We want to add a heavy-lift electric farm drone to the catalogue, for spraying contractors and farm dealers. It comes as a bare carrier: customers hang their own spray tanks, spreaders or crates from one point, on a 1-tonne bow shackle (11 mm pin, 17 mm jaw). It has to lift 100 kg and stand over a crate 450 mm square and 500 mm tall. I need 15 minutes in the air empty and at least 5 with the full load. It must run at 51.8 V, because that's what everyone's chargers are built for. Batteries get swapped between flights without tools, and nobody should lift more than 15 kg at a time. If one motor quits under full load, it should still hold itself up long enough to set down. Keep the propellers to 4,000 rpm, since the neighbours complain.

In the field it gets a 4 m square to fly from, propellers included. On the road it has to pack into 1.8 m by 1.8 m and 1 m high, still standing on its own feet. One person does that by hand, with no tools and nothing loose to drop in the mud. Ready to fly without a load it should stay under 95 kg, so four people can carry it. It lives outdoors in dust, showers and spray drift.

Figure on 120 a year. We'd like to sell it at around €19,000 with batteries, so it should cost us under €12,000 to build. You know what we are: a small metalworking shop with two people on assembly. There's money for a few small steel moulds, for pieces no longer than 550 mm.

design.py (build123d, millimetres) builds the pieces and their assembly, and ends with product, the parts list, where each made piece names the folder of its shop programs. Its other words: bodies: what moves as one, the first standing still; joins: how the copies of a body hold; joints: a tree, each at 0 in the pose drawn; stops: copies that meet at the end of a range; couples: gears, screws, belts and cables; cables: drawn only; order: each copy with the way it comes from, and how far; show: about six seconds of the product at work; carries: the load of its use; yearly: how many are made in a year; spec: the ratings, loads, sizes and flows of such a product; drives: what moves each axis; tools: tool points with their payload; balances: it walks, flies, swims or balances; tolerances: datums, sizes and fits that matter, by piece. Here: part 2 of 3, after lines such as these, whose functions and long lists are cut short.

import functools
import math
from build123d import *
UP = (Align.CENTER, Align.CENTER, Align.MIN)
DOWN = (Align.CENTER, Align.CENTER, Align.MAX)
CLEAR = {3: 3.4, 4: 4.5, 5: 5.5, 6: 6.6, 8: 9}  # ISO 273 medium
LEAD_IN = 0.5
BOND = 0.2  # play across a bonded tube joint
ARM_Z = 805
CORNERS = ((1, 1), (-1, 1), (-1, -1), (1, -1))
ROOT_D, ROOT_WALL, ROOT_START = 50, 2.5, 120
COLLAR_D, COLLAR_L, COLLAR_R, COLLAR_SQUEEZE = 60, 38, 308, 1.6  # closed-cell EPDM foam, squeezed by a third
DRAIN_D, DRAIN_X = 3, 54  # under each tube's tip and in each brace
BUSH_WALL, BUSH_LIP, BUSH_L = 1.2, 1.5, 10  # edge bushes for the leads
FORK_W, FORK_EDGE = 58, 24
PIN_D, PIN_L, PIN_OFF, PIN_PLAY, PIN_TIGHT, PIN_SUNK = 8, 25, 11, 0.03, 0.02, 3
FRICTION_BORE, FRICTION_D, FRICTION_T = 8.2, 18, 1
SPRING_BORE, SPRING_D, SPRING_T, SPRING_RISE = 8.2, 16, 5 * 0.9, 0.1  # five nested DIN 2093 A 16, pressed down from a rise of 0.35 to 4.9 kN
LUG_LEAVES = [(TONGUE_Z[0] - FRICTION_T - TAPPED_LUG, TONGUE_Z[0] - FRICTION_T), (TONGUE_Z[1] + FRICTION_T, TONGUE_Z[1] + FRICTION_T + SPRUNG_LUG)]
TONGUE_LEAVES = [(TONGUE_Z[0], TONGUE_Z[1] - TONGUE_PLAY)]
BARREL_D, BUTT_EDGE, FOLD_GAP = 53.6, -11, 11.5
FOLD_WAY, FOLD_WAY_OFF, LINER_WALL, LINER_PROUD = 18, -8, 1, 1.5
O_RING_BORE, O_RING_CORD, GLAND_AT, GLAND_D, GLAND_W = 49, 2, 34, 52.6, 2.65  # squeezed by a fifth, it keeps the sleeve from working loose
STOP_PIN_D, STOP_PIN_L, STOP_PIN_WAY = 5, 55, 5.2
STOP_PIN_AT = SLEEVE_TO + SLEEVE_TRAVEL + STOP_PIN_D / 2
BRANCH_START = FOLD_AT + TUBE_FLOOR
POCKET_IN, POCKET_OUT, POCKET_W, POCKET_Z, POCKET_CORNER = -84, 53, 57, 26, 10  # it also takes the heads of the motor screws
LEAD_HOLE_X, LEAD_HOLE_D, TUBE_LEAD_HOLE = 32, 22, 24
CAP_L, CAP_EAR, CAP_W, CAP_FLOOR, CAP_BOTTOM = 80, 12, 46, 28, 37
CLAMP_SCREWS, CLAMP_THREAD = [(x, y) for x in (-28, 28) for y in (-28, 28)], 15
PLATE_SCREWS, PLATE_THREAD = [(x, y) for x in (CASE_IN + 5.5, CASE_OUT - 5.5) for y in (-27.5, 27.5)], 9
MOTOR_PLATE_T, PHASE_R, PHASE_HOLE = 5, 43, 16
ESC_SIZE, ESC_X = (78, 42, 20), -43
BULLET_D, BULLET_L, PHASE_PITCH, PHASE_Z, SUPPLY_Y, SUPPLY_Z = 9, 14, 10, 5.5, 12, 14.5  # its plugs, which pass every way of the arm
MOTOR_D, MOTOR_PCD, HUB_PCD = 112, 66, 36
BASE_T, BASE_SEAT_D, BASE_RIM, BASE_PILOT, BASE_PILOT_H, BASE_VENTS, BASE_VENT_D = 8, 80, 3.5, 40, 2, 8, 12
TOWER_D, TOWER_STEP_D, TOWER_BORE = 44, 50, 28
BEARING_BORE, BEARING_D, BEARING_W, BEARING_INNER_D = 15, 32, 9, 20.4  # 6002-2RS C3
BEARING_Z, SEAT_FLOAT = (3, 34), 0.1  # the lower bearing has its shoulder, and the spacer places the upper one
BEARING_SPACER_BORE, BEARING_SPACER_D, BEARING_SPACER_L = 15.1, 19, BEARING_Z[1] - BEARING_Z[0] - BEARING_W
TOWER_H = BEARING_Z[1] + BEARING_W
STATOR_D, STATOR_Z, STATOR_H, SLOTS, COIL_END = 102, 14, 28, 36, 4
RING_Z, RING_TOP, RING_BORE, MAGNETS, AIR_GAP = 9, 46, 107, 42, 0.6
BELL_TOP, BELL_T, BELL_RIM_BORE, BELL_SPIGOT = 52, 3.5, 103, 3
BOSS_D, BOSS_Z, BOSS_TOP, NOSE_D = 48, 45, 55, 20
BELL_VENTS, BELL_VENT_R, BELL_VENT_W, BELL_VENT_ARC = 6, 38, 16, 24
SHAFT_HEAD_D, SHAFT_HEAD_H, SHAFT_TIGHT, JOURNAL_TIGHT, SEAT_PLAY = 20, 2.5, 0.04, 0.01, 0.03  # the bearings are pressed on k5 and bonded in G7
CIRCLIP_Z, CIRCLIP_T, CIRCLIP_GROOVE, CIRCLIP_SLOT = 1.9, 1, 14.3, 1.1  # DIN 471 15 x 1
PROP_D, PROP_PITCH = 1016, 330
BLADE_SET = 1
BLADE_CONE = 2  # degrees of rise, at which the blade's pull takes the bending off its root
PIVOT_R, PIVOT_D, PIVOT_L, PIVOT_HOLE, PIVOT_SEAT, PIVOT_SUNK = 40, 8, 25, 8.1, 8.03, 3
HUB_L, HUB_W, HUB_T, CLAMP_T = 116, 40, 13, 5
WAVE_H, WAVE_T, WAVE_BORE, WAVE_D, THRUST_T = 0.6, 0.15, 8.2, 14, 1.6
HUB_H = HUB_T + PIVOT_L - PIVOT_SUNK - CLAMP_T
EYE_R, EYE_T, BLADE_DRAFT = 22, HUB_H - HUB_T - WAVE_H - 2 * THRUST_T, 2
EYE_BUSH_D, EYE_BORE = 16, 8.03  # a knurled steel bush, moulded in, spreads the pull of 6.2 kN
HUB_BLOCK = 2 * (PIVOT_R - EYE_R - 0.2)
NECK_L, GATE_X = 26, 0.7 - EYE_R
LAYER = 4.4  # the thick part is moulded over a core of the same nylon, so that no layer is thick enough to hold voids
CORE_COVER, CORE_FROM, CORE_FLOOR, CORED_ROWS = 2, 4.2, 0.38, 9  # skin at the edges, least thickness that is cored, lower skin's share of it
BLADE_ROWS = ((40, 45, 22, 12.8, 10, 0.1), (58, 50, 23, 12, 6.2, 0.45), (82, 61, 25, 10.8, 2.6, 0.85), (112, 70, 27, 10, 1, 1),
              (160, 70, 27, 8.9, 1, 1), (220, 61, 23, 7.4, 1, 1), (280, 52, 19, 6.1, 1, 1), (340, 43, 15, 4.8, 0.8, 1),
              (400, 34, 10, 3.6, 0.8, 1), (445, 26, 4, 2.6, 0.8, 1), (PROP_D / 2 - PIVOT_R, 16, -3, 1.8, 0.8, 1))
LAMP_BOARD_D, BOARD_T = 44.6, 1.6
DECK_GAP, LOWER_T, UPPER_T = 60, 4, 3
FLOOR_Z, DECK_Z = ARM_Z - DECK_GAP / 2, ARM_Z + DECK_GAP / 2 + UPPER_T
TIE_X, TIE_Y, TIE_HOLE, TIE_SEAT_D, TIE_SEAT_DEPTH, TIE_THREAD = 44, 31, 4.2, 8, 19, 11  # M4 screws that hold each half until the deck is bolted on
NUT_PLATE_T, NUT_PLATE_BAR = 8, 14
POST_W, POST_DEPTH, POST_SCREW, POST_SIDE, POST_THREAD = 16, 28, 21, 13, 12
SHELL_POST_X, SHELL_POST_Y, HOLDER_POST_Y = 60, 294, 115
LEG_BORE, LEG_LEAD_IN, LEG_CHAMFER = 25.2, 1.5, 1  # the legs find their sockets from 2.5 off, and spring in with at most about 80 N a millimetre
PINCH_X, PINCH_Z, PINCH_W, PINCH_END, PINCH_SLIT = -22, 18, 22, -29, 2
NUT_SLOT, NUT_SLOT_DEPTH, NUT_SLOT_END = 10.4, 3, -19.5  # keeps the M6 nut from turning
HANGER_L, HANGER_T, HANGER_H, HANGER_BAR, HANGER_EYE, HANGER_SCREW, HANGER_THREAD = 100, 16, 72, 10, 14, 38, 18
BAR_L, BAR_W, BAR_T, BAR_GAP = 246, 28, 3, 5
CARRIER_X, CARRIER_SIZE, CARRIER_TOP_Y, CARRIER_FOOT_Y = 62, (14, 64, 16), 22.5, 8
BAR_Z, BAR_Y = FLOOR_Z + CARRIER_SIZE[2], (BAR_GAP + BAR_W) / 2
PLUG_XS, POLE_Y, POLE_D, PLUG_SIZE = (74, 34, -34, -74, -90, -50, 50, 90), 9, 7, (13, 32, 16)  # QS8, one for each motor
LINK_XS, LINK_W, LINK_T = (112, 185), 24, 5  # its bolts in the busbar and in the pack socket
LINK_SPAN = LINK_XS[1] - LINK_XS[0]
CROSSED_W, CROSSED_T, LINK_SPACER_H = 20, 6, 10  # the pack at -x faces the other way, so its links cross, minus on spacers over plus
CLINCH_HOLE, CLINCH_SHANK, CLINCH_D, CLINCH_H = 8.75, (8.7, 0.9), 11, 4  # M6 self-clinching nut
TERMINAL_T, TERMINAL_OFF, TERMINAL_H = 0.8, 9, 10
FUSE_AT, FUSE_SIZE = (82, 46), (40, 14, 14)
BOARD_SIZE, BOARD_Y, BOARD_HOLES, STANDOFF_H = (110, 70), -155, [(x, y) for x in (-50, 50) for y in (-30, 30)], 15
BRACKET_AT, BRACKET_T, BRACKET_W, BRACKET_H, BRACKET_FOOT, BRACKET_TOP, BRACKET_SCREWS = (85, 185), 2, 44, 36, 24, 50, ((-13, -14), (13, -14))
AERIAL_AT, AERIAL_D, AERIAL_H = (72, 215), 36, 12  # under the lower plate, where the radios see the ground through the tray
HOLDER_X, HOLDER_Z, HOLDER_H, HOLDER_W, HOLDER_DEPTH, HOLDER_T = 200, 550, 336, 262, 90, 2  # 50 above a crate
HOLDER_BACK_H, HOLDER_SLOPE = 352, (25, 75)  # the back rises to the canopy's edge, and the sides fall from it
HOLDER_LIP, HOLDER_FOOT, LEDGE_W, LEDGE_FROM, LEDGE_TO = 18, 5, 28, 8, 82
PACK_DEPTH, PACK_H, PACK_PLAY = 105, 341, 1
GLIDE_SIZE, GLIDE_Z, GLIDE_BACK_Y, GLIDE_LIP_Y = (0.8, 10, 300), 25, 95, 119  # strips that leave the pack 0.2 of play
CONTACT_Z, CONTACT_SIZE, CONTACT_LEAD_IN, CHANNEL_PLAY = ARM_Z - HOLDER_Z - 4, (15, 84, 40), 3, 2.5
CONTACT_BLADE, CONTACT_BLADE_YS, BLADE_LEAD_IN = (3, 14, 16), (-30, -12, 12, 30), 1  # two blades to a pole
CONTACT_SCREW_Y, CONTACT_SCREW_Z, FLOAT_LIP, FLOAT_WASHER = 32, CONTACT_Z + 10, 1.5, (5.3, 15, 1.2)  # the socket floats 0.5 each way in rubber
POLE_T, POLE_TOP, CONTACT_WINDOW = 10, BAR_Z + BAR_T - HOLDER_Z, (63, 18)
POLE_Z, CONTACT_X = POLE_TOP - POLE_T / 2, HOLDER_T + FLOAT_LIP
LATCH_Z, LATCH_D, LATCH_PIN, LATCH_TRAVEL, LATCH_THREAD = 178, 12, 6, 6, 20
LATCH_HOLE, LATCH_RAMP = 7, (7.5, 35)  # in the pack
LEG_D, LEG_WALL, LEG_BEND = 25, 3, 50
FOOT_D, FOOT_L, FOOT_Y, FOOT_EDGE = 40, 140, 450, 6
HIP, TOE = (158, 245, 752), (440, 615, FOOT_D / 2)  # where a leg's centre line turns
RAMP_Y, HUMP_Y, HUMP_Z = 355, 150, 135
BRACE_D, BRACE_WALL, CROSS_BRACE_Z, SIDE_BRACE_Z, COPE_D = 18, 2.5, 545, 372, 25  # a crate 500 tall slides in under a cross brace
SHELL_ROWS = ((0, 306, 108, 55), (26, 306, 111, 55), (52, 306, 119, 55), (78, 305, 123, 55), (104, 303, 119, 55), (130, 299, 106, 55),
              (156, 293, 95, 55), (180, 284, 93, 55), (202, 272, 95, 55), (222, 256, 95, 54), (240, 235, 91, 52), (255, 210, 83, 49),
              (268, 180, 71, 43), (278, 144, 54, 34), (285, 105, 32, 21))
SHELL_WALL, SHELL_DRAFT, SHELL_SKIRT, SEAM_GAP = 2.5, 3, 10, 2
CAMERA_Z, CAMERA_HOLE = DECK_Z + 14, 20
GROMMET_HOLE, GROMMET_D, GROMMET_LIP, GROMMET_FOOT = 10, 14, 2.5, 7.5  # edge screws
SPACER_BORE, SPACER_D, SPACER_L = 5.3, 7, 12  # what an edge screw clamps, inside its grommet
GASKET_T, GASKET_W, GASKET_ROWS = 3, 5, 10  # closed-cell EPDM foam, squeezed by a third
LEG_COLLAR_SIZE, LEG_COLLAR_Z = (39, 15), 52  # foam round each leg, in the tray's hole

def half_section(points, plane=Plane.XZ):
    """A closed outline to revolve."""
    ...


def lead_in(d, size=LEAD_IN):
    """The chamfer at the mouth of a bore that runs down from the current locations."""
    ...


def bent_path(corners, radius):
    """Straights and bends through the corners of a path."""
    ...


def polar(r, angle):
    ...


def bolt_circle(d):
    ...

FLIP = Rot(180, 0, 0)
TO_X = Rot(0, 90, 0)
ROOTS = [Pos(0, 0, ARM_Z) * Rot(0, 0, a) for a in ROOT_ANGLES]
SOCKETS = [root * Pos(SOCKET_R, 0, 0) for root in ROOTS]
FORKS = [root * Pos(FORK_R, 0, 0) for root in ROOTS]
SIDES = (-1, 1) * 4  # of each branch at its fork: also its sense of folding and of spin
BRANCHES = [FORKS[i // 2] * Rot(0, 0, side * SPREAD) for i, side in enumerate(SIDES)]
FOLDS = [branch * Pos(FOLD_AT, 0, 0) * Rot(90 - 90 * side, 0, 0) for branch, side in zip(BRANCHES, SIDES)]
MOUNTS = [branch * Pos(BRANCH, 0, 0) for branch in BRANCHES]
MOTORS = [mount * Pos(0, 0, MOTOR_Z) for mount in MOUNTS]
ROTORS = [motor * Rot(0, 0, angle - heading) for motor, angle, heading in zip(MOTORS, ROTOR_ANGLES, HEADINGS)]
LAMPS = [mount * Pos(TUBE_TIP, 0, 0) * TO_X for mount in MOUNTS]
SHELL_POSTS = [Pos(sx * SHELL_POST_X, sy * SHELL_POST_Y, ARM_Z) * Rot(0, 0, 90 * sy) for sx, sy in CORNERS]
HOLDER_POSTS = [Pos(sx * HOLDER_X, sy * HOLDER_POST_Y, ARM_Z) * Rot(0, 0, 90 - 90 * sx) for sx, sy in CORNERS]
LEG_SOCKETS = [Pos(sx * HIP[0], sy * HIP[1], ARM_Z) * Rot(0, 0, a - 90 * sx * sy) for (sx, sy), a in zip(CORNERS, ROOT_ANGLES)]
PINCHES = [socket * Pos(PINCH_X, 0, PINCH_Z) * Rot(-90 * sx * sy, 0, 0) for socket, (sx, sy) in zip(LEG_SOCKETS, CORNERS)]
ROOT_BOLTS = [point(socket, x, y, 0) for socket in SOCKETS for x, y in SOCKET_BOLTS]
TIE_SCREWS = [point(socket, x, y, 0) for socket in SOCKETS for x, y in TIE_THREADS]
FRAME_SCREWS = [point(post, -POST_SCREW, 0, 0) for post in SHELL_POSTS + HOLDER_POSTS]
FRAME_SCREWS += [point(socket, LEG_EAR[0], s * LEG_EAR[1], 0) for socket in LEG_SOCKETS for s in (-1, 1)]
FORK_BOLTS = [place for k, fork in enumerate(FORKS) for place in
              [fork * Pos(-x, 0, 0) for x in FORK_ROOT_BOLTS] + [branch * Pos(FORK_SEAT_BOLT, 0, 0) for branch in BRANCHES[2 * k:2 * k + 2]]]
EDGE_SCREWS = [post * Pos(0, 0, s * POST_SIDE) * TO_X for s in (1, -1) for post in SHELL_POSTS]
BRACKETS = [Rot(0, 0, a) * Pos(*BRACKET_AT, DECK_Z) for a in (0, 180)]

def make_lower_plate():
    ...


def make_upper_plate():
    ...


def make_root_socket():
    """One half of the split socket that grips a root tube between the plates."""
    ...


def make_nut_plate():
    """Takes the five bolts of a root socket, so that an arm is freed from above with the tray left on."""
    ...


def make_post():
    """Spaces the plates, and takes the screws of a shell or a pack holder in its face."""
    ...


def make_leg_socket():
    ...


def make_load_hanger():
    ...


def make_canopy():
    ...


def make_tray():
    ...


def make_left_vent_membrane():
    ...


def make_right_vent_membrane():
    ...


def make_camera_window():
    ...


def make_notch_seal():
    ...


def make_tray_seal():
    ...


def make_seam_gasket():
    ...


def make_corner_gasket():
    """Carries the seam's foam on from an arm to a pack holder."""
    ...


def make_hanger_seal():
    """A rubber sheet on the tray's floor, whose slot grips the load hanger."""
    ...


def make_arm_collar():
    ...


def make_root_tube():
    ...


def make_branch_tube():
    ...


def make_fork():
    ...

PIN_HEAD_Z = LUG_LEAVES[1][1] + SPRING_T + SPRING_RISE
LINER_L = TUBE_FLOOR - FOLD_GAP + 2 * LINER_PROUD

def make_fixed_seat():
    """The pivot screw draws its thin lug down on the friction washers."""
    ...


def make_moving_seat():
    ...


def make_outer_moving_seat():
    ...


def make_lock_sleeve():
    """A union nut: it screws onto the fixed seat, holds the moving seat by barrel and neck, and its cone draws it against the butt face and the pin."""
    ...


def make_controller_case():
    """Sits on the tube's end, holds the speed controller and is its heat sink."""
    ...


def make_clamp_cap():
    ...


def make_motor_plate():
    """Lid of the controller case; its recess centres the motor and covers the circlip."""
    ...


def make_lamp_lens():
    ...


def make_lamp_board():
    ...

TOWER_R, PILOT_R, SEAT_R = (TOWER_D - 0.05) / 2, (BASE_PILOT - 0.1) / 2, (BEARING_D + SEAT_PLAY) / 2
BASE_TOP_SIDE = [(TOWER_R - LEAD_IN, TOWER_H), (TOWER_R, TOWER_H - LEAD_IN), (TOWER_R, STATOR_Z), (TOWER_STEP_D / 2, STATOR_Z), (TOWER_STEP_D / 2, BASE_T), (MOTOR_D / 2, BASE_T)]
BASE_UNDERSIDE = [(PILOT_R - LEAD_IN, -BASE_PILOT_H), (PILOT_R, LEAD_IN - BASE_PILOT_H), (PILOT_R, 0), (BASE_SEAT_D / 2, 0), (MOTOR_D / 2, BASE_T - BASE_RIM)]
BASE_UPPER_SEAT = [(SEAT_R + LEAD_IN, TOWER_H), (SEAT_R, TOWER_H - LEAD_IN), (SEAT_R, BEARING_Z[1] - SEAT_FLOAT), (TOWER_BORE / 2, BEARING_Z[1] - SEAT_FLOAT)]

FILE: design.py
BASE_LOWER_SEAT = [(SEAT_R + LEAD_IN, -BASE_PILOT_H), (SEAT_R, LEAD_IN - BASE_PILOT_H), (SEAT_R, BEARING_Z[0] + BEARING_W), (TOWER_BORE / 2, BEARING_Z[0] + BEARING_W)]


def make_motor_base():
    with BuildPart() as base:
        revolve(half_section(BASE_TOP_SIDE + BASE_UNDERSIDE[::-1] + BASE_LOWER_SEAT + BASE_UPPER_SEAT[::-1]), Axis.Z)
        with Locations(*bolt_circle(MOTOR_PCD)):
            Hole(5 / 2)  # M5
        with PolarLocations(PHASE_R, BASE_VENTS):
            Hole(BASE_VENT_D / 2)  # cooling air
        with Locations((PHASE_R, 0)):
            Hole(PHASE_HOLE / 2)
    return base.part


def make_bearing_spacer():
    return ring(BEARING_SPACER_BORE, BEARING_SPACER_D, BEARING_SPACER_L)


def make_stator():
    """Laminated teeth with their coils, on a spoked carrier."""
    tip = STATOR_D / 2
    with BuildPart() as stator:
        with BuildSketch(Plane.XY.offset(STATOR_Z)):
            Circle(tip)
            with PolarLocations(tip - 7, SLOTS, 180 / SLOTS):
                Rectangle(16, 1.5, mode=Mode.SUBTRACT)
            Circle(TOWER_D / 2, mode=Mode.SUBTRACT)
            with PolarLocations(TOWER_D / 2 + 6.5, 12):
                Circle(4.5, mode=Mode.SUBTRACT)
        extrude(amount=STATOR_H)
        with BuildSketch(Plane.XY.offset(STATOR_Z - COIL_END)):
            with PolarLocations(tip - 8, SLOTS):
                Rectangle(12, 4.8)
        extrude(amount=STATOR_H + 2 * COIL_END)
    return stator.part


def make_magnet_ring():
    with BuildPart() as ring:
        with Locations((0, 0, RING_Z)):
            Cylinder(MOTOR_D / 2, RING_TOP - RING_Z, align=UP)
        Hole(RING_BORE / 2)
        with BuildSketch(Plane.XY.offset(STATOR_Z)):
            with PolarLocations(STATOR_D / 2 + AIR_GAP, MAGNETS):
                Rectangle(2.5, 6, align=(Align.MIN, Align.CENTER))
        extrude(amount=STATOR_H)
    return ring.part


BELL_SPIGOT_R, BELL_BOTTOM = (RING_BORE - 0.1) / 2, RING_TOP - BELL_SPIGOT
BELL_TOP_SIDE = [(BOSS_D / 2, BOSS_TOP), (BOSS_D / 2, BELL_TOP), (MOTOR_D / 2 - 2, BELL_TOP), (MOTOR_D / 2, BELL_TOP - 2)]
BELL_UNDERSIDE = [(BELL_SPIGOT_R - LEAD_IN, BELL_BOTTOM), (BELL_SPIGOT_R, BELL_BOTTOM + LEAD_IN), (BELL_SPIGOT_R, RING_TOP), (MOTOR_D / 2, RING_TOP)]


def bell_vent():
    with BuildSketch() as vent:
        SlotArc(CenterArc((0, 0), BELL_VENT_R, -BELL_VENT_ARC / 2, BELL_VENT_ARC), BELL_VENT_W)
    return vent.sketch


def make_bell_cap():
    roof = BELL_TOP - BELL_T
    inside = [(BELL_RIM_BORE / 2, BELL_BOTTOM), (BELL_RIM_BORE / 2, roof), (BOSS_D / 2, roof), (BOSS_D / 2, BOSS_Z), (NOSE_D / 2, BOSS_Z),
              (NOSE_D / 2, TOWER_H), (BEARING_BORE / 2, TOWER_H), (BEARING_BORE / 2, BOSS_TOP - LEAD_IN), (BEARING_BORE / 2 + LEAD_IN, BOSS_TOP)]
    with BuildPart() as cap:
        revolve(half_section(BELL_TOP_SIDE + BELL_UNDERSIDE[::-1] + inside), Axis.Z)
        with BuildSketch():
            with PolarLocations(0, BELL_VENTS):
                add(bell_vent())
        extrude(amount=BOSS_TOP, mode=Mode.SUBTRACT)
        with Locations(*bolt_circle(HUB_PCD)):
            Hole(5 / 2)  # M5
    return cap.part


JOURNAL_R, PRESS_R = (BEARING_BORE + JOURNAL_TIGHT) / 2, (BEARING_BORE + SHAFT_TIGHT) / 2
HEAD_R, SHAFT_TOP = (SHAFT_HEAD_D - 0.08) / 2, BOSS_TOP + SHAFT_HEAD_H
SHAFT_OUTSIDE = [(JOURNAL_R - LEAD_IN, -1), (JOURNAL_R, LEAD_IN - 1), (JOURNAL_R, TOWER_H + 0.5), (PRESS_R, TOWER_H + 1),
                 (PRESS_R, BOSS_TOP), (HEAD_R, BOSS_TOP), (HEAD_R, SHAFT_TOP - LEAD_IN), (HEAD_R - LEAD_IN, SHAFT_TOP)]
GROOVE_Z = CIRCLIP_Z + (CIRCLIP_T - CIRCLIP_SLOT) / 2


def make_motor_shaft():
    floor, top = CIRCLIP_GROOVE / 2, GROOVE_Z + CIRCLIP_SLOT
    with BuildPart() as shaft:
        revolve(half_section(SHAFT_OUTSIDE + [(0, SHAFT_TOP), (0, SHAFT_OUTSIDE[0][1])]), Axis.Z)
        fillet(shaft.edges().filter_by_position(Axis.Z, BOSS_TOP, BOSS_TOP).sort_by(SortBy.LENGTH)[0], LEAD_IN)
        revolve(half_section([(floor, GROOVE_Z), (HEAD_R, GROOVE_Z), (HEAD_R, top), (floor, top)]), Axis.Z, mode=Mode.SUBTRACT)
    return shaft.part


# ---------------------------------------------------------------- propellers

def hub_outline():
    with BuildSketch() as outline:
        SlotOverall(HUB_L, HUB_W)
    return outline.sketch


def make_propeller_hub():
    """Lower clamp plate, with the block that spaces the upper one and stops the folded blades."""
    with BuildPart() as hub:
        extrude(hub_outline(), HUB_T)
        Box(HUB_BLOCK, HUB_W, HUB_H, align=UP)
        Hole(SHAFT_HEAD_D / 2)
        with Locations(FLIP):
            lead_in(SHAFT_HEAD_D)
        with Locations(*bolt_circle(HUB_PCD)):
            Hole(CLEAR[5] / 2)
        with GridLocations(2 * PIVOT_R, 0, 2, 1):
            Hole(6 / 2)  # M6, the shoulder screws
            with Locations((0, 0, HUB_T)):
                Cylinder(PIVOT_SEAT / 2, PIVOT_SUNK, align=DOWN, mode=Mode.SUBTRACT)  # the shoulder carries the blade's pull, not the thread
    return hub.part


def make_clamp_plate():
    with BuildPart() as plate:
        extrude(hub_outline(), CLAMP_T)
        with Locations(*bolt_circle(HUB_PCD)):
            Hole(CLEAR[5] / 2)
        with GridLocations(2 * PIVOT_R, 0, 2, 1):
            Hole(PIVOT_HOLE / 2)
    return plate.part


BLADE_LEAN = math.tan(math.radians(BLADE_DRAFT))


def blade_face(y, x, thickness, share):
    angle = math.atan(PROP_PITCH / (2 * math.pi * (x + PIVOT_R))) + math.radians(BLADE_SET)
    return (EYE_T - thickness) / 2 + (x - NECK_L) * math.tan(math.radians(BLADE_CONE)) + y * share * math.tan(angle)


def blade_back(s, x, chord, lead, thickness, edge, share):
    """The point of the aerofoil's back at the part s of its chord."""
    y = lead - edge * BLADE_LEAN - s * (chord - 2 * edge * BLADE_LEAN)
    return Vector(x, y, blade_face(y, x, thickness, share) + edge + (thickness - edge) * 2.85 * s ** 0.5 * (1 - s) ** 1.25)


def blade_edges(x, chord, lead, thickness, edge, share, sink=0):
    """Leading and trailing edge of the flat face; sink lowers them along the draft."""
    return [Vector(x, y + s * sink * BLADE_LEAN, blade_face(y, x, thickness, share) - sink) for s, y in ((1, lead), (-1, lead - chord))]


def arch_on(back, lead, trail):
    return Wire([Edge.make_spline(back, parameters=list(range(len(back)))), Edge.make_line(back[-1], trail), Edge.make_line(trail, lead), Edge.make_line(lead, back[0])])


BLADE_SECTIONS = ((NECK_L, 2 * EYE_R, EYE_R, EYE_T, EYE_T, 0),) + BLADE_ROWS
CORE_SECTIONS = BLADE_SECTIONS[:1] + tuple(row for a, b in zip(BLADE_SECTIONS, BLADE_SECTIONS[1:CORED_ROWS]) for row in ([(u + v) / 2 for u, v in zip(a, b)], b))


def blade_section(row, sink=0):
    return [blade_back(k * (k + 1) / 110, *row) for k in range(11)], *blade_edges(*row, sink)


def core_section(row, sink=0):
    """As wide as the blade is thicker than a layer: a flat face above the blade's, and a back half way from there to the blade's."""
    x, chord, _, thickness, _, share = row

    def depth(point):
        return point.Z - blade_face(point.Y, x, thickness, share)

    deep = [s for k in range(201) if depth(blade_back(s := (CORE_COVER + (chord - 2 * CORE_COVER) * k / 200) / chord, *row)) > CORE_FROM]
    over = [blade_back(deep[0] + (deep[-1] - deep[0]) * k / 10, *row) for k in range(11)]
    lead, trail = (p - Vector(0, 0, depth(p) - min(LAYER, CORE_FLOOR * depth(p))) for p in (over[0], over[-1]))
    back = [(p + lead + (trail - lead) * (k / 10)) / 2 for k, p in enumerate(over)]
    return back, *[foot + Vector(0, s * (p.Z - foot.Z + sink) * BLADE_LEAN, -sink) for s, foot, p in ((1, lead, back[0]), (-1, trail, back[-1]))]


def eyed_loft(sections, gate_x, ruled=False):
    """A loft through the sections, from a round eye that carries on the first of them."""
    back, lead, _ = sections[0]
    with BuildPart() as blade:
        with BuildSketch(Plane.XY.offset(lead.Z)):
            Circle(lead.Y)
            Rectangle(NECK_L + 1, 2 * lead.Y, align=(Align.MIN, Align.CENTER))
        extrude(amount=back[0].Z - lead.Z, taper=BLADE_DRAFT)
        split(bisect_by=Plane.YZ.offset(NECK_L), keep=Keep.BOTTOM)
        add(Solid.make_loft([arch_on(*section) for section in sections], ruled))
        split(bisect_by=Plane((gate_x, 0, back[0].Z - EYE_T), z_dir=(1, 0, -BLADE_LEAN)))
    return blade.part


def blade_body(sink=0):
    with BuildPart() as blade:
        add(eyed_loft([blade_section(row, sink) for row in BLADE_SECTIONS], GATE_X))
        with Locations((GATE_X, 0, 0)):
            Box(1, 6, 4, align=(Align.MIN, Align.CENTER, Align.MIN))  # gate pad
    return blade.part


def core_body(sink=0):
    with BuildPart() as core:
        add(eyed_loft([core_section(row, sink) for row in CORE_SECTIONS], GATE_X + CORE_COVER, ruled=True))
        with Locations((GATE_X + CORE_COVER, 0, LAYER)):
            Box(1, 6, 3.5, align=(Align.MIN, Align.CENTER, Align.MIN))  # gate pad
    return core.part


def make_blade_core_ccw():
    with BuildPart() as core:
        add(core_body())
        Hole(EYE_BUSH_D / 2)
    return core.part


def make_blade_core_cw():
    with BuildPart() as core:
        add(mirror(make_blade_core_ccw(), Plane.XZ, mode=Mode.PRIVATE))
    return core.part


def make_blade_bush():
    return ring(EYE_BORE, EYE_BUSH_D, EYE_T)


def make_blade_ccw():
    with BuildPart() as blade:
        add(blade_body())
        add(core_body(), mode=Mode.SUBTRACT)
        Hole(EYE_BUSH_D / 2)
    return blade.part


def make_blade_cw():
    with BuildPart() as blade:
        add(mirror(make_blade_ccw(), Plane.XZ, mode=Mode.PRIVATE))
    return blade.part


# ---------------------------------------------------------------- landing gear

def on_leg(z, sx=1, sy=1):
    """The point of a leg's centre line at a height."""
    x, y, _ = Vector(HIP) + (Vector(TOE) - Vector(HIP)) * ((HIP[2] - z) / (HIP[2] - TOE[2]))
    return Vector(sx * x, sy * y, z)


LEG_HALF = [(HIP[0], HIP[1], FLOOR_Z + DECK_GAP), HIP, TOE, (TOE[0], RAMP_Y, TOE[2]), (on_leg(HUMP_Z).X, HUMP_Y, HUMP_Z)]
LEG_PATH = LEG_HALF + [(x, -y, z) for x, y, z in LEG_HALF[::-1]]


def leg_centre_line():
    return bent_path([Vector(p) for p in LEG_PATH], LEG_BEND)


def make_leg_frame():
    with BuildPart() as frame:
        with BuildSketch(Plane(LEG_PATH[0])):
            Circle(LEG_D / 2)
            Circle(LEG_D / 2 - LEG_WALL, mode=Mode.SUBTRACT)
        sweep(path=leg_centre_line())
        chamfer(frame.edges().group_by(Axis.Z)[-1].filter_by(lambda rim: rim.radius > (LEG_D - LEG_WALL) / 2), LEG_CHAMFER)
    return frame.part


LEG_WAY = (Vector(HIP) - Vector(TOE)).normalized()
CROSS_BRACE = (on_leg(CROSS_BRACE_Z).X, -LEG_WAY.X)  # half length; cosine of the angle to the leg
SIDE_BRACE = (on_leg(SIDE_BRACE_Z).Y, -LEG_WAY.Y)


def brace(half, cosine):
    """A tube along X, notched at both ends for legs that lean together toward +Z."""
    with BuildPart() as tube:
        with BuildSketch(Plane.YZ):
            Circle(BRACE_D / 2)
            Circle(BRACE_D / 2 - BRACE_WALL, mode=Mode.SUBTRACT)
        extrude(amount=half, both=True)
        with Locations(*[Pos(s * half, 0, 0) * Rot(0, -s * math.degrees(math.asin(cosine)), 0) for s in (-1, 1)]):
            Cylinder(COPE_D / 2, 4 * BRACE_D, mode=Mode.SUBTRACT)
        Cylinder(DRAIN_D / 2, BRACE_D, align=DOWN, mode=Mode.SUBTRACT)  # vents it while it is welded
    return tube.part


def make_cross_brace():
    return brace(*CROSS_BRACE)


def make_side_brace():
    return brace(*SIDE_BRACE)


def make_foot():
    """One half of a rubber sleeve that is bonded round the skid."""
    with BuildPart() as foot:
        Cylinder(FOOT_D / 2, FOOT_L, rotation=(90, 0, 0))
        fillet(foot.edges().filter_by(GeomType.CIRCLE), FOOT_EDGE)
        Cylinder((LEG_D + BOND / 2) / 2, FOOT_L, rotation=(90, 0, 0), mode=Mode.SUBTRACT)
        split(bisect_by=Plane.XY)
    return foot.part


# ---------------------------------------------------------------- packs

def bent_strip(points, thickness, plane):
    """The section of a sheet whose middle runs through the points, bent at a radius of one thickness."""
    with BuildSketch(plane) as strip:
        with BuildLine():
            FilletPolyline(*points, radius=1.5 * thickness)
        trace(line_width=thickness)
    return strip.sketch


HOLDER_HOLES = [(s * HOLDER_POST_Y, ARM_Z - HOLDER_Z + t * POST_SIDE, CLEAR[5]) for s, t in CORNERS]
HOLDER_HOLES += [(s * CONTACT_SCREW_Y, CONTACT_SCREW_Z, GROMMET_HOLE) for s in (-1, 1)] + [(0, LATCH_Z, LATCH_D + 0.5)]


def make_pack_holder():
    t = HOLDER_T
    side, front, foot = (HOLDER_W - t) / 2, HOLDER_DEPTH - t / 2, HOLDER_FOOT
    lip, ledge = HOLDER_W / 2 - HOLDER_LIP, HOLDER_W / 2 - LEDGE_W
    with BuildPart() as holder:
        channel = [(front, lip), (front, side), (t / 2, side), (t / 2, -side), (front, -side), (front, -lip)]
        extrude(bent_strip(channel, t, Plane.XY.offset(foot)), HOLDER_BACK_H - foot, dir=(0, 0, 1))
        with BuildSketch(Plane.XZ):
            Polygon((HOLDER_SLOPE[0], HOLDER_BACK_H), (HOLDER_SLOPE[1], HOLDER_H), (HOLDER_DEPTH, HOLDER_H), (HOLDER_DEPTH, HOLDER_BACK_H), align=None)
        extrude(amount=HOLDER_W, both=True, mode=Mode.SUBTRACT)
        for s in (-1, 1):
            angle = [(s * side, 2 * foot), (s * side, t / 2), (s * ledge, t / 2)]
            extrude(bent_strip(angle, t, Plane.YZ.offset(LEDGE_FROM)), LEDGE_TO - LEDGE_FROM, dir=(1, 0, 0))
        with BuildSketch(Plane.YZ):
            for y, z, d in HOLDER_HOLES:
                with Locations((y, z)):
                    Circle(d / 2)
            with Locations((0, POLE_Z)):
                RectangleRounded(*CONTACT_WINDOW, 3)
        extrude(amount=t, mode=Mode.SUBTRACT)
    return holder.part


CONTACT_TOP = CONTACT_Z + CONTACT_SIZE[2] / 2
BLADE_CONTACTS = [(CONTACT_X + CONTACT_SIZE[0] / 2, y, CONTACT_TOP) for y in CONTACT_BLADE_YS]
GLIDES = [place for s in (-1, 1) for place in (Pos(HOLDER_T, s * GLIDE_BACK_Y, GLIDE_Z), Pos(HOLDER_DEPTH / 2, s * (HOLDER_W / 2 - HOLDER_T), GLIDE_Z) * Rot(0, 0, -90 * s),
                                               Pos(HOLDER_DEPTH - HOLDER_T, s * GLIDE_LIP_Y, GLIDE_Z) * Rot(0, 0, 180))]


def make_glide_strip():
    with BuildPart() as strip:
        Box(*GLIDE_SIZE, align=(Align.MIN, Align.CENTER, Align.MIN))
    return strip.part


def make_battery_pack():
    """Grey case with a front cover, a sunk handle, rail grooves, and a channel in its back for the socket and the latch."""
    back, front, half = HOLDER_T + PACK_PLAY, HOLDER_DEPTH + PACK_PLAY, HOLDER_W / 2 - HOLDER_T - PACK_PLAY
    rail, top, floor = HOLDER_DEPTH - HOLDER_T - PACK_PLAY, HOLDER_T + PACK_H, CONTACT_X + CONTACT_SIZE[0] + CHANNEL_PLAY
    channel, (thick, wide, high) = CONTACT_SIZE[1] + 2 * CHANNEL_PLAY, CONTACT_BLADE
    from_back = (Align.MIN, Align.CENTER, Align.MIN)
    with BuildPart() as pack:
        with Locations((back, 0, HOLDER_T)):
            Box(rail - back, 2 * half, PACK_H, align=from_back)
        with Locations((front, 0, HOLDER_T)):
            Box(PACK_DEPTH - front, HOLDER_W, PACK_H, align=from_back)
        fillet(pack.edges(), 3)
        with Locations((rail - 5, 0, HOLDER_T + 1)):
            Box(front - rail + 10, HOLDER_W - 2 * (HOLDER_LIP + PACK_PLAY), PACK_H - 2, align=from_back)
        Box(floor, channel, CONTACT_TOP + 1, align=from_back, mode=Mode.SUBTRACT)
        with BuildSketch(Plane.XZ):  # the ramp that leads the pack past the socket and presses the latch back
            Polygon((floor, HOLDER_T), (floor + LATCH_RAMP[0], HOLDER_T), (floor, HOLDER_T + LATCH_RAMP[1]), align=None)
        extrude(amount=channel / 2, both=True, mode=Mode.SUBTRACT)
        with GridLocations(0, 2 * HOLDER_POST_Y, 1, 2):
            Box(back + 3, 14, CONTACT_TOP + 10, align=from_back, mode=Mode.SUBTRACT)
        with Locations(*BLADE_CONTACTS):
            Box(thick, wide + 2, high + 2, align=UP, mode=Mode.SUBTRACT)
        with BuildSketch(Plane.XY.offset(CONTACT_TOP + 1)):  # the slots' flared mouths
            with Locations(*[contact[:2] for contact in BLADE_CONTACTS]):
                Rectangle(thick + 2 * BLADE_LEAD_IN, wide + 2)
        extrude(amount=3 * BLADE_LEAD_IN, taper=18, mode=Mode.SUBTRACT)
        with Locations(Pos(0, 0, LATCH_Z) * TO_X):
            Cylinder(LATCH_HOLE / 2, LATCH_THREAD + LATCH_TRAVEL + 2, align=UP, mode=Mode.SUBTRACT)
        with BuildSketch(Plane.XY.offset(top)):
            with Locations((rail / 2, 0)):
                RectangleRounded(58, 120, 12)
        extrude(amount=-36, mode=Mode.SUBTRACT)
        with Locations((rail / 2, 0, top - 8)):
            Cylinder(7, 130, rotation=(90, 0, 0))
        with Locations((rail / 2, -92, top)):
            Cylinder(8, 2, align=UP)  # power button
            with Locations((0, 18, 0)):
                with GridLocations(10, 0, 4, 1):
                    Box(6, 4, 0.6, align=UP)  # charge lamps
    return pack.part


def make_pack_socket():
    """Its blades stand on top, and its two bolt terminals, plus at its own +y, pass through the holder; the data pins are left off"""
    bolt = LINK_XS[1] - HOLDER_X
    with BuildPart() as socket:
        with Locations((CONTACT_X + CONTACT_SIZE[0] / 2, 0, CONTACT_Z)):
            Box(*CONTACT_SIZE)
        chamfer(socket.edges().group_by(Axis.Z)[-1], CONTACT_LEAD_IN)
        with Locations(*BLADE_CONTACTS):
            Box(*CONTACT_BLADE, align=UP)
        chamfer(socket.edges().group_by(Axis.Z)[-1], BLADE_LEAD_IN)
        with Locations(*[(CONTACT_X, s * BAR_Y, POLE_TOP) for s in (-1, 1)]):
            Box(CONTACT_X - bolt + LINK_W / 2, LINK_W, POLE_T, align=(Align.MAX, Align.CENTER, Align.MAX))
        with Locations(*[(bolt, s * BAR_Y, POLE_TOP) for s in (-1, 1)]):
            Hole(6 / 2)  # M6
        with Locations(*[Pos(CONTACT_X, s * CONTACT_SCREW_Y, CONTACT_SCREW_Z) * TO_X for s in (-1, 1)]):
            Cylinder(5 / 2, POST_THREAD, align=UP, mode=Mode.SUBTRACT)
    return socket.part


def make_window_seal():
    """Fills the holder's window round the socket's terminals and the data lead."""
    with BuildPart() as seal:
        with BuildSketch(Plane.YZ):
            with Locations((0, POLE_Z)):
                RectangleRounded(CONTACT_WINDOW[0] + 1, CONTACT_WINDOW[1] + 1, 3)
                Circle(4 / 2, mode=Mode.SUBTRACT)
            with Locations(*[(s * BAR_Y, POLE_Z) for s in (-1, 1)]):
                Rectangle(LINK_W, POLE_T, mode=Mode.SUBTRACT)
        extrude(amount=CONTACT_X)
    return seal.part


def make_latch_body():
    with BuildPart() as body:
        Cylinder(LATCH_D / 2, LATCH_THREAD, align=DOWN)
        chamfer(body.edges().group_by(Axis.Z)[0], 0.9)
        with BuildSketch():
            RegularPolygon(7, 6, major_radius=False)
        extrude(amount=7)
        Hole(LATCH_PIN / 2 + 0.03)
    return body.part


def make_latch_pin():
    with BuildPart() as plunger:
        with Locations((0, 0, 8)):
            Cylinder(LATCH_PIN / 2, LATCH_THREAD + LATCH_TRAVEL + 8, align=DOWN)
        chamfer(plunger.edges().group_by(Axis.Z)[0], LEAD_IN)
        with BuildSketch(Plane.XZ):
            with BuildLine():
                neck = Spline((7.7, 7.3), (11.7, 20.5), tangents=((-0.1, 1), (1, 0.9)))
                rim = ThreePointArc(neck @ 1, (12.5, 22.9), (11.6, 25.5))
                crown = Spline(rim @ 1, (0, 31.3), tangents=((-0.6, 0.5), (-1, 0)))
                Polyline(crown @ 1, (0, 7.3), neck @ 0)
            make_face()
        revolve(axis=Axis.Z)
    return plunger.part


# ---------------------------------------------------------------- power and avionics

BAR_HOLES = [(x, POLE_Y - BAR_Y, POLE_D + 0.2) for x in PLUG_XS]
BAR_HOLES += [(s * CARRIER_X, CARRIER_TOP_Y - BAR_Y, CLEAR[4]) for s in (-1, 1)] + [(s * LINK_XS[0], 0, CLINCH_HOLE) for s in (-1, 1)]


def make_busbar():
    with BuildPart() as bar:
        with BuildSketch():
            RectangleRounded(BAR_L, BAR_W, 3)
            for x, y, d in BAR_HOLES:
                with Locations((x, y)):
                    Circle(d / 2, mode=Mode.SUBTRACT)
        extrude(amount=BAR_T)
    return bar.part


CARRIER_HOLES = [(0, s * y) for y in (CARRIER_TOP_Y, CARRIER_FOOT_Y) for s in (-1, 1)]


def carrier_outline():
    with BuildSketch() as outline:
        RectangleRounded(*CARRIER_SIZE[:2], 2)
    return outline.sketch


def make_busbar_carrier():
    with BuildPart() as carrier:
        extrude(carrier_outline(), CARRIER_SIZE[2])
        with Locations(*CARRIER_HOLES):
            Hole(4 / 2)  # M4
    return carrier.part


def keyed_outline(shrink):
    """Section of the motor plugs, with two cut corners against reversal."""
    with BuildSketch() as outline:
        Rectangle(PLUG_SIZE[0] - shrink, PLUG_SIZE[1] - shrink)
        chamfer(outline.vertices().group_by(Axis.Y)[0], 3)
    return outline.sketch


def make_motor_socket():
    with BuildPart() as socket:
        extrude(keyed_outline(0), PLUG_SIZE[2])
        extrude(Plane.XY.offset(PLUG_SIZE[2]) * keyed_outline(3), -10, mode=Mode.SUBTRACT)
        with GridLocations(0, 2 * POLE_Y, 1, 2):
            Cylinder(POLE_D / 2, BAR_T, align=DOWN)
    return socket.part


def make_motor_plug():
    with BuildPart() as plug:
        extrude(keyed_outline(0), PLUG_SIZE[2])
        extrude(keyed_outline(2.96), -9.5)
    return plug.part


def make_pack_link():
    """Copper foils, welded solid at the ends and free between them, so that the socket can float."""
    with BuildPart() as link:
        with BuildSketch():
            with Locations((LINK_SPAN / 2, 0)):
                RectangleRounded(LINK_SPAN + LINK_W, LINK_W, 2)
        extrude(amount=LINK_T)
        with Locations((0, 0), (LINK_SPAN, 0)):
            Hole(CLEAR[6] / 2)
    return link.part


def make_crossed_pack_link():
    """The same section, narrower and with round ends, so that it runs aslant clear of the other pole."""
    span = math.hypot(LINK_SPAN, 2 * BAR_Y)
    with BuildPart() as link:
        with BuildSketch():
            with Locations((span / 2, 0)):
                SlotCenterToCenter(span, CROSSED_W)
        extrude(amount=CROSSED_T)
        with Locations((0, 0), (span, 0)):
            Hole(CLEAR[6] / 2)
    return link.part


def make_link_spacer():
    """Carries the current up to the upper of the crossed links."""
    return ring(CLEAR[6], CROSSED_W, LINK_SPACER_H)


def make_feed_terminal():
    with BuildPart() as terminal:
        Cylinder(11 / 2, TERMINAL_T, align=UP)
        Box(TERMINAL_OFF, 4, TERMINAL_T, align=(Align.MIN, Align.CENTER, Align.MIN))
        with Locations((TERMINAL_OFF, 0, 0)):
            Cylinder(4.4 / 2, TERMINAL_H, align=UP)
        Hole(6.4 / 2)
    return terminal.part


def make_fuse_holder():
    with BuildPart() as holder:
        Box(*FUSE_SIZE, align=UP)
        fillet(holder.edges().filter_by(Axis.X), 3)
    return holder.part


def make_distribution_board():
    with BuildPart() as board:
        with BuildSketch():
            RectangleRounded(*BOARD_SIZE, 3)
            with Locations(*BOARD_HOLES):
                Circle(3.2 / 2, mode=Mode.SUBTRACT)
        extrude(amount=BOARD_T)
    return board.part


def make_antenna_bracket():
    t = BRACKET_T
    with BuildPart() as bracket:
        zed = [(-BRACKET_FOOT, t / 2), (0, t / 2), (0, BRACKET_H - t / 2), (BRACKET_TOP, BRACKET_H - t / 2)]
        extrude(bent_strip(zed, t, Plane.YZ), BRACKET_W / 2, both=True)
        with Locations(*BRACKET_SCREWS):
            Hole(CLEAR[4] / 2)
    return bracket.part


def module(length, width, height, sockets):
    """A boxed unit with a row of keyed sockets in each end."""
    with BuildPart() as box:
        with BuildSketch():
            RectangleRounded(length, width, 4)
        extrude(amount=height)
        chamfer(box.edges().group_by(Axis.Z)[-1], 1)
        with Locations((0, 0, height / 2)):
            with GridLocations(length, (width - 10) / sockets, 2, sockets):
                Box(4, (width - 10) / sockets - 2, 5)
    return box.part


def make_flight_controller():
    return module(72, 46, 18, 4)


def make_power_module():
    return module(54, 39, 13, 2)


def make_can_hub():
    return module(60, 44, 14, 4)


def make_receiver():
    return module(51, 41, 12, 2)


def make_height_radar():
    return module(60, 50, 12, 1)


def make_data_link():
    with BuildPart() as link:
        add(module(70, 60, 20, 3))
        with Locations((0, 0, 20)):
            Box(36, 36, 8, align=UP)  # its fan
            Cylinder(16.5, 8, align=UP, mode=Mode.SUBTRACT)
            Cylinder(7, 7, align=UP)
            with PolarLocations(11, 7):
                Box(9, 1, 6, align=UP)
    return link.part


def make_satellite_antenna():
    with BuildPart() as puck:
        Cylinder(22, 14, align=UP)
        fillet(puck.edges().group_by(Axis.Z)[-1], 6)
    return puck.part


def make_radio_aerial():
    with BuildPart() as puck:
        Cylinder(AERIAL_D / 2, AERIAL_H, align=UP)
        fillet(puck.edges().group_by(Axis.Z)[-1], 4)
    return puck.part


def make_camera():
    with BuildPart() as camera:
        Box(28, 24, 2 * (CAMERA_Z - DECK_Z), align=UP)
        fillet(camera.edges().filter_by(Axis.Y), 3)
        with Locations(Pos(0, 12, CAMERA_Z - DECK_Z) * Rot(-90, 0, 0)):
            Cylinder(7, 14, align=UP)
    return camera.part


def make_speed_controller():
    with BuildPart() as controller:
        Box(*ESC_SIZE, align=UP)
        fillet(controller.edges().filter_by(Axis.Z), 4)
        chamfer(controller.edges().group_by(Axis.Z)[-1], 1)
        bullets = [(k * PHASE_PITCH, PHASE_Z) for k in (-1, 0, 1)] + [(s * SUPPLY_Y, SUPPLY_Z) for s in (-1, 1)]
        with Locations(*[Pos(ESC_SIZE[0] / 2, y, z) * TO_X for y, z in bullets]):
            Cylinder(BULLET_D / 2, BULLET_L, align=UP)  # with the leads' plugs in them
    return controller.part


# ---------------------------------------------------------------- standard parts

def socket_screw(d, length, head, height, key, crown):
    with BuildPart() as screw:
        Cylinder(head / 2, height, align=UP)
        chamfer(screw.edges().group_by(Axis.Z)[-1], crown)
        Cylinder(d / 2, length, align=DOWN)
        chamfer(screw.edges().group_by(Axis.Z)[0], 0.1 * d)
        with BuildSketch(Plane.XY.offset(height)):
            RegularPolygon(key / 2, 6, major_radius=False)
        extrude(amount=-0.55 * height, mode=Mode.SUBTRACT)
    return screw.part


@functools.cache
def cap_screw(d, length):
    """ISO 4762"""
    head, key = {4: (7, 3), 5: (8.5, 4), 6: (10, 5), 8: (13, 6)}[d]
    return socket_screw(d, length, head, d, key, 0.08 * d)

@functools.cache
def button_screw(d, length):
    """ISO 7380"""
    head, key = {3: (5.7, 2), 4: (7.6, 2.5), 5: (9.5, 3)}[d]
    return socket_screw(d, length, head, 0.55 * d, key, 0.42 * d)


def hexagon(flats, height, bore, collar=0):
    with BuildPart() as nut:
        with BuildSketch():
            RegularPolygon(flats / 2, 6, major_radius=False)
        extrude(amount=height)
        if collar:
            Cylinder(0.47 * flats, height + collar, align=UP)
        Hole(bore / 2)
    return nut.part


@functools.cache
def lock_nut(d):
    """ISO 10511"""
    flats, height, collar = {4: (7, 3.2, 1.8), 5: (8, 4.7, 1.5), 6: (10, 5.2, 1.8)}[d]
    return hexagon(flats, height, d, collar)


def ring(bore, outside, height):
    with BuildPart() as plain:
        Cylinder(outside / 2, height, align=UP)
        Hole(bore / 2)
    return plain.part


def dowel(d, length):
    """ISO 2338"""
    with BuildPart() as pin:
        Cylinder(d / 2, length, align=UP)
        chamfer(pin.edges().filter_by(GeomType.CIRCLE), 0.1 * d)
    return pin.part


def shoulder_screw(d, length):
    """ISO 7379, from the end of its shoulder."""
    with BuildPart() as screw:
        with Locations((0, 0, length)):
            add(socket_screw(d, length, 13, 5.5, 4, 0.5))
        Cylinder(4.6 / 2, 2.6, align=DOWN)
        with Locations((0, 0, -2.6)):
            Cylinder(6 / 2, 8.4, align=DOWN)
    return screw.part


def make_disc_springs():
    """At their working height."""
    inner, outer = SPRING_BORE / 2, SPRING_D / 2
    with BuildPart() as springs:
        revolve(half_section([(inner, SPRING_RISE), (outer, 0), (outer, SPRING_T), (inner, SPRING_T + SPRING_RISE)]), Axis.Z)
    return springs.part


def make_o_ring():
    with BuildPart() as o_ring:
        Torus((O_RING_BORE + O_RING_CORD) / 2, O_RING_CORD / 2)
    return o_ring.part


def make_clinch_nut():
    with BuildPart() as nut:
        Cylinder(CLINCH_D / 2, CLINCH_H, align=UP)
        Cylinder(CLINCH_SHANK[0] / 2, CLINCH_SHANK[1], align=DOWN)
        Hole(6 / 2)
    return nut.part


def make_wave_washer():
    """Three waves, at its working height."""
    rise = (WAVE_H - WAVE_T) / 2
    rims = [Edge.make_spline([(*polar(d / 2, a), rise + polar(rise, 3 * a)[0]) for a in range(0, 360, 10)], periodic=True) for d in (WAVE_BORE, WAVE_D)]
    with BuildPart() as washer:
        extrude(Face.make_surface_from_curves(*rims), amount=WAVE_T, dir=(0, 0, 1))
    return washer.part


def make_circlip():
    inner = CIRCLIP_GROOVE / 2
    with BuildPart() as clip:
        with BuildSketch():
            with Locations((0, 0.4)):
                Circle(inner + 1.8)
            with Locations((0, -inner - 1)):
                Rectangle(10, 4)
            Circle(inner, mode=Mode.SUBTRACT)
            Rectangle(3.3, 2 * inner, align=(Align.CENTER, Align.MAX), mode=Mode.SUBTRACT)
            with Locations((-3.3, -inner - 1.3), (3.3, -inner - 1.3)):
                Circle(0.85, mode=Mode.SUBTRACT)
        extrude(amount=CIRCLIP_T)
    return clip.part


FLOAT_L = HOLDER_T + 2 * FLOAT_LIP


def sleeved_grommet(foot, panel, lip):
    with BuildPart() as grommet:
        Cylinder(GROMMET_D / 2, foot, align=UP)
        Cylinder(GROMMET_HOLE / 2, foot + panel, align=UP)
        with Locations((0, 0, foot + panel)):
            Cylinder(GROMMET_D / 2, lip, align=UP)
        Hole(SPACER_D / 2)
    return grommet.part


def make_shell_grommet():
    return sleeved_grommet(GROMMET_FOOT, SHELL_WALL, GROMMET_LIP)


def make_socket_grommet():
    return sleeved_grommet(FLOAT_LIP, HOLDER_T, FLOAT_LIP)


def make_fold_liner():
    return ring(FOLD_WAY - BOND / 2 - 2 * LINER_WALL, FOLD_WAY - BOND / 2, LINER_L)


def edge_bush(hole, length):
    """A flanged bush that keeps leads off the edge of a hole."""
    with BuildPart() as bush:
        Cylinder(hole / 2, length, align=UP)
        Cylinder(hole / 2 + BUSH_LIP, BUSH_LIP, align=DOWN)
        Hole(hole / 2 - BUSH_WALL)
    return bush.part


def make_lead_grommet():
    return edge_bush(PHASE_HOLE, MOTOR_PLATE_T)


def make_case_bush():
    return edge_bush(LEAD_HOLE_D, BUSH_L)


def make_tube_bush():
    return edge_bush(ROOT_D - 2 * ROOT_WALL, BUSH_L)


# ---------------------------------------------------------------- assembly

UNDER_Z = FLOOR_Z - LOWER_T
CONTROLLER_AT, HUB_AT = Pos(0, 0, DECK_Z) * Rot(0, 0, 90), Pos(0, 82, DECK_Z)
POWERS, FUSES = [Pos(-158, s * 26, DECK_Z) for s in (-1, 1)], [Pos(s * FUSE_AT[0], FUSE_AT[1], DECK_Z) for s in (1, -1)]
RECEIVER_AT, LINK_AT, CAMERA_AT = Pos(0, 150, DECK_Z), Pos(160, 0, DECK_Z) * Rot(0, 0, 90), Pos(0, 260, DECK_Z)
ANTENNAS = [bracket * Pos(0, BRACKET_TOP / 2 + 2, BRACKET_H) for bracket in BRACKETS]
AERIALS = [Pos(sx * AERIAL_AT[0], sy * AERIAL_AT[1], UNDER_Z) * FLIP for sx, sy in CORNERS]
RADAR_AT = Pos(0, 150, UNDER_Z) * Rot(0, 0, 90) * FLIP
CROSS_BRACES = [Location(Plane((0, on_leg(CROSS_BRACE_Z, 1, s).Y, CROSS_BRACE_Z), (1, 0, 0), (0, s * LEG_WAY.Y, LEG_WAY.Z))) for s in (1, -1)]
SIDE_BRACES = [Location(Plane((on_leg(SIDE_BRACE_Z, s).X, 0, SIDE_BRACE_Z), (0, 1, 0), (s * LEG_WAY.X, 0, LEG_WAY.Z))) for s in (1, -1)]

if __name__ == "__main__":
    root_socket, post, leg_socket, grommet, gasket = make_root_socket(), make_post(), make_leg_socket(), make_shell_grommet(), make_seam_gasket()
    root_tube, collar, fork, branch_tube = make_root_tube(), make_arm_collar(), make_fork(), make_branch_tube()
    fixed_seat, moving_seat, outer_seat, sleeve = make_fixed_seat(), make_moving_seat(), make_outer_moving_seat(), make_lock_sleeve()
    fold_screw, springs, friction_washer = shoulder_screw(PIN_D, PIN_L), make_disc_springs(), ring(FRICTION_BORE, FRICTION_D, FRICTION_T)
    stop_pin, o_ring, liner = dowel(STOP_PIN_D, STOP_PIN_L), make_o_ring(), make_fold_liner()
    case, clamp_cap, motor_plate, controller, lead_grommet = make_controller_case(), make_clamp_cap(), make_motor_plate(), make_speed_controller(), make_lead_grommet()
    nut_plate, tube_bush, case_bush, spacer = make_nut_plate(), make_tube_bush(), make_case_bush(), ring(SPACER_BORE, SPACER_D, SPACER_L)
    lens, lamp_board = make_lamp_lens(), make_lamp_board()
    base, stator, magnets, bell, shaft, circlip = make_motor_base(), make_stator(), make_magnet_ring(), make_bell_cap(), make_motor_shaft(), make_circlip()
    outer_ring, inner_ring, bearing_spacer = ring(BEARING_INNER_D + 0.6, BEARING_D, BEARING_W), ring(BEARING_BORE, BEARING_INNER_D, BEARING_W), make_bearing_spacer()
    hub, clamp_plate, blade_cw, blade_ccw, blade_bush = make_propeller_hub(), make_clamp_plate(), make_blade_cw(), make_blade_ccw(), make_blade_bush()
    core_cw, core_ccw = make_blade_core_cw(), make_blade_core_ccw()
    blade_screw, wave_washer, thrust_washer = shoulder_screw(PIVOT_D, PIVOT_L), make_wave_washer(), ring(WAVE_BORE, EYE_BUSH_D, THRUST_T)
    leg_frame, cross_brace, side_brace, foot = make_leg_frame(), make_cross_brace(), make_side_brace(), make_foot()
    holder, pack, pack_socket, latch_body, latch_pin = make_pack_holder(), make_battery_pack(), make_pack_socket(), make_latch_body(), make_latch_pin()
    latch_nut, standoff = hexagon(18, 6, LATCH_D), hexagon(5.5, STANDOFF_H, 3)
    glide, socket_grommet, socket_spacer, socket_washer = make_glide_strip(), make_socket_grommet(), ring(SPACER_BORE, SPACER_D, FLOAT_L), ring(*FLOAT_WASHER)
    busbar, carrier, motor_socket, motor_plug = make_busbar(), make_busbar_carrier(), make_motor_socket(), make_motor_plug()
    pack_link, link_nut, terminal, fuse_holder, power_module = make_pack_link(), make_clinch_nut(), make_feed_terminal(), make_fuse_holder(), make_power_module()
    crossed_link, link_spacer = make_crossed_pack_link(), make_link_spacer()
    bracket, antenna, aerial, notch_seal = make_antenna_bracket(), make_satellite_antenna(), make_radio_aerial(), make_notch_seal()
    tray_seal, corner_gasket, window_seal, leg_collar = make_tray_seal(), make_corner_gasket(), make_window_seal(), ring(LEG_D + BOND / 2, *LEG_COLLAR_SIZE)

    assembly = Compound(children=[
        Pos(0, 0, UNDER_Z) * make_lower_plate(),  # Lower plate-1
        Pos(0, 0, DECK_Z - UPPER_T) * make_upper_plate(),  # Upper plate-1
        *[place * turn * root_socket for turn in (Location(), FLIP) for place in SOCKETS],  # Root socket
        *[Pos(p.X, p.Y, UNDER_Z - NUT_PLATE_T) * FLIP * cap_screw(4, 20) for p in TIE_SCREWS],  # Tie screw, thread lock
        *[Pos(p.X, p.Y, DECK_Z - UPPER_T - TIE_SEAT_DEPTH) * cap_screw(4, 20) for p in TIE_SCREWS],  # Tie screw, thread lock
        *[Pos(p.X, p.Y, DECK_Z) * cap_screw(6, 75) for p in ROOT_BOLTS],  # Root bolt, thread lock
        *[place * Pos(0, 0, UNDER_Z - ARM_Z) * nut_plate for place in SOCKETS],  # Nut plate
        *[place * post for place in SHELL_POSTS + HOLDER_POSTS],  # Post
        *[place * leg_socket for place in LEG_SOCKETS],  # Leg socket
        *[Pos(p.X, p.Y, UNDER_Z) * FLIP * button_screw(5, 12) for p in FRAME_SCREWS],  # Frame screw, thread lock
        *[Pos(p.X, p.Y, DECK_Z) * button_screw(5, 12) for p in FRAME_SCREWS],  # Frame screw, thread lock
        *[place * Pos(0, 0, PINCH_W / 2 - NUT_SLOT_DEPTH) * cap_screw(6, 25) for place in PINCHES],  # Pinch bolt
        *[place * FLIP * Pos(0, 0, PINCH_W / 2 - NUT_SLOT_DEPTH) * lock_nut(6) for place in PINCHES],  # Pinch nut
        Pos(0, 0, UNDER_Z) * make_load_hanger(),  # Load hanger-1
        *[Pos(s * HANGER_SCREW, 0, FLOOR_Z) * cap_screw(8, 20) for s in (-1, 1)],  # Hanger screw, thread lock
        Pos(0, 0, ARM_Z) * make_canopy(),  # Canopy-1
        Pos(0, 0, ARM_Z) * make_left_vent_membrane(),  # Left vent membrane-1
        Pos(0, 0, ARM_Z) * make_right_vent_membrane(),  # Right vent membrane-1
        Pos(0, 0, ARM_Z) * make_camera_window(),  # Camera window-1
        *[Pos(0, 0, ARM_Z) * Rot(0, 0, a) * notch_seal for a in (0, 180)],  # Notch seal
        Pos(0, 0, ARM_Z) * FLIP * make_tray(),  # Tray-1
        *[Pos(0, 0, ARM_Z - SEAM_GAP / 2) * Rot(0, 0, a) * gasket for a in (0, 180)],  # Seam gasket
        *[Pos(0, 0, ARM_Z - SEAM_GAP / 2) * Rot(0, 0, a) * turn * corner_gasket for turn in (Location(), Pos(0, 0, GASKET_T) * FLIP) for a in (0, 180)],  # Corner gasket
        *[Pos(0, 0, ARM_Z) * FLIP * Rot(0, 0, a) * tray_seal for a in (0, 180)],  # Tray seal
        Pos(0, 0, ARM_Z - SHELL_ROWS[0][3] + SHELL_WALL) * make_hanger_seal(),  # Hanger seal-1
        *[Pos(sx * HIP[0], sy * HIP[1], ARM_Z - LEG_COLLAR_Z) * leg_collar for sx, sy in CORNERS],  # Leg collar
        *[place * grommet for place in EDGE_SCREWS],  # Shell grommet
        *[place * spacer for place in EDGE_SCREWS],  # Shell spacer
        *[place * Pos(0, 0, SPACER_L) * button_screw(5, 20) for place in EDGE_SCREWS],  # Shell screw, nylon patch
        *[root * Pos(COLLAR_R, 0, 0) * TO_X * collar for root in ROOTS],  # Arm collar
        *[root * Pos(ROOT_START, 0, 0) * root_tube for root in ROOTS],  # Root tube
        *[root * Pos(ROOT_START, 0, 0) * TO_X * tube_bush for root in ROOTS],  # Tube bush
        *[place * fork for place in FORKS],  # Fork
        *[place * Pos(0, 0, FORK_W / 2) * cap_screw(5, 65) for place in FORK_BOLTS],  # Fork bolt
        *[place * FLIP * Pos(0, 0, FORK_W / 2) * lock_nut(5) for place in FORK_BOLTS],  # Fork nut
        *[fold * fixed_seat for fold in FOLDS],  # Fixed seat
        *[fold * Pos(0, PIN_OFF, PIN_HEAD_Z - PIN_L) * fold_screw for fold in FOLDS],  # Fold screw, thread lock
        *[fold * Pos(0, PIN_OFF, LUG_LEAVES[1][1]) * springs for fold in FOLDS],  # Fold spring
        *[fold * Pos(0, PIN_OFF, z) * friction_washer for fold in FOLDS for z in (LUG_LEAVES[0][1], TONGUE_LEAVES[0][1])],  # Friction washer
        *[fold * moving_seat for fold, side in zip(FOLDS, SIDES) if side < 0],  # Moving seat
        *[fold * outer_seat for fold, side in zip(FOLDS, SIDES) if side > 0],  # Outer moving seat
        *[fold * Pos(s * (FOLD_GAP - LINER_PROUD), FOLD_WAY_OFF, 0) * Rot(0, 90 * s, 0) * liner for s in (-1, 1) for fold in FOLDS],  # Fold liner
        *[fold * sleeve for fold in FOLDS],  # Lock sleeve
        *[fold * Pos(GLAND_AT + GLAND_W / 2, 0, 0) * TO_X * o_ring for fold in FOLDS],  # Sleeve O-ring
        *[fold * Pos(STOP_PIN_AT, 0, -STOP_PIN_L / 2) * stop_pin for fold in FOLDS],  # Stop pin
        *[branch * Pos(BRANCH_START, 0, 0) * branch_tube for branch in BRANCHES],  # Branch tube
        *[mount * case for mount in MOUNTS],  # Controller case
        *[mount * clamp_cap for mount in MOUNTS],  # Clamp cap
        *[mount * Pos(x, y, -CAP_EAR) * FLIP * cap_screw(5, 25) for mount in MOUNTS for x, y in CLAMP_SCREWS],  # Clamp screw, thread lock
        *[mount * Pos(0, 0, -CAP_FLOOR) * FLIP * cap_screw(5, 8) for mount in MOUNTS],  # Locating screw, thread lock
        *[mount * Pos(ESC_X, 0, POCKET_Z) * controller for mount in MOUNTS],  # Speed controller
        *[mount * Pos(LEAD_HOLE_X, 0, POCKET_Z) * FLIP * case_bush for mount in MOUNTS],  # Case bush
        *[lamp * lamp_board for lamp in LAMPS],  # Lamp board
        *[lamp * lens for lamp in LAMPS],  # Lamp lens
        *[motor * motor_plate for motor in MOTORS],  # Motor plate
        *[motor * Pos(PHASE_R, 0, -MOTOR_PLATE_T) * lead_grommet for motor in MOTORS],  # Lead grommet
        *[motor * Pos(x, y, 0) * cap_screw(4, 12) for motor in MOTORS for x, y in PLATE_SCREWS],  # Plate screw, thread lock
        *[motor * Pos(x, y, -MOTOR_PLATE_T) * FLIP * button_screw(5, 12) for motor in MOTORS for x, y in bolt_circle(MOTOR_PCD)],  # Motor screw, thread lock
        *[motor * base for motor in MOTORS],  # Motor base
        *[motor * stator for motor in MOTORS],  # Motor stator
        *[motor * Pos(0, 0, z) * outer_ring for motor in MOTORS for z in BEARING_Z],  # Bearing outer ring
        *[rotor * Pos(0, 0, z) * inner_ring for rotor in ROTORS for z in BEARING_Z],  # Bearing inner ring
        *[rotor * Pos(0, 0, BEARING_Z[0] + BEARING_W) * bearing_spacer for rotor in ROTORS],  # Bearing spacer
        *[rotor * magnets for rotor in ROTORS],  # Motor rotor
        *[rotor * bell for rotor in ROTORS],  # Bell cap
        *[rotor * shaft for rotor in ROTORS],  # Motor shaft
        *[rotor * Pos(0, 0, CIRCLIP_Z) * circlip for rotor in ROTORS],  # Shaft circlip
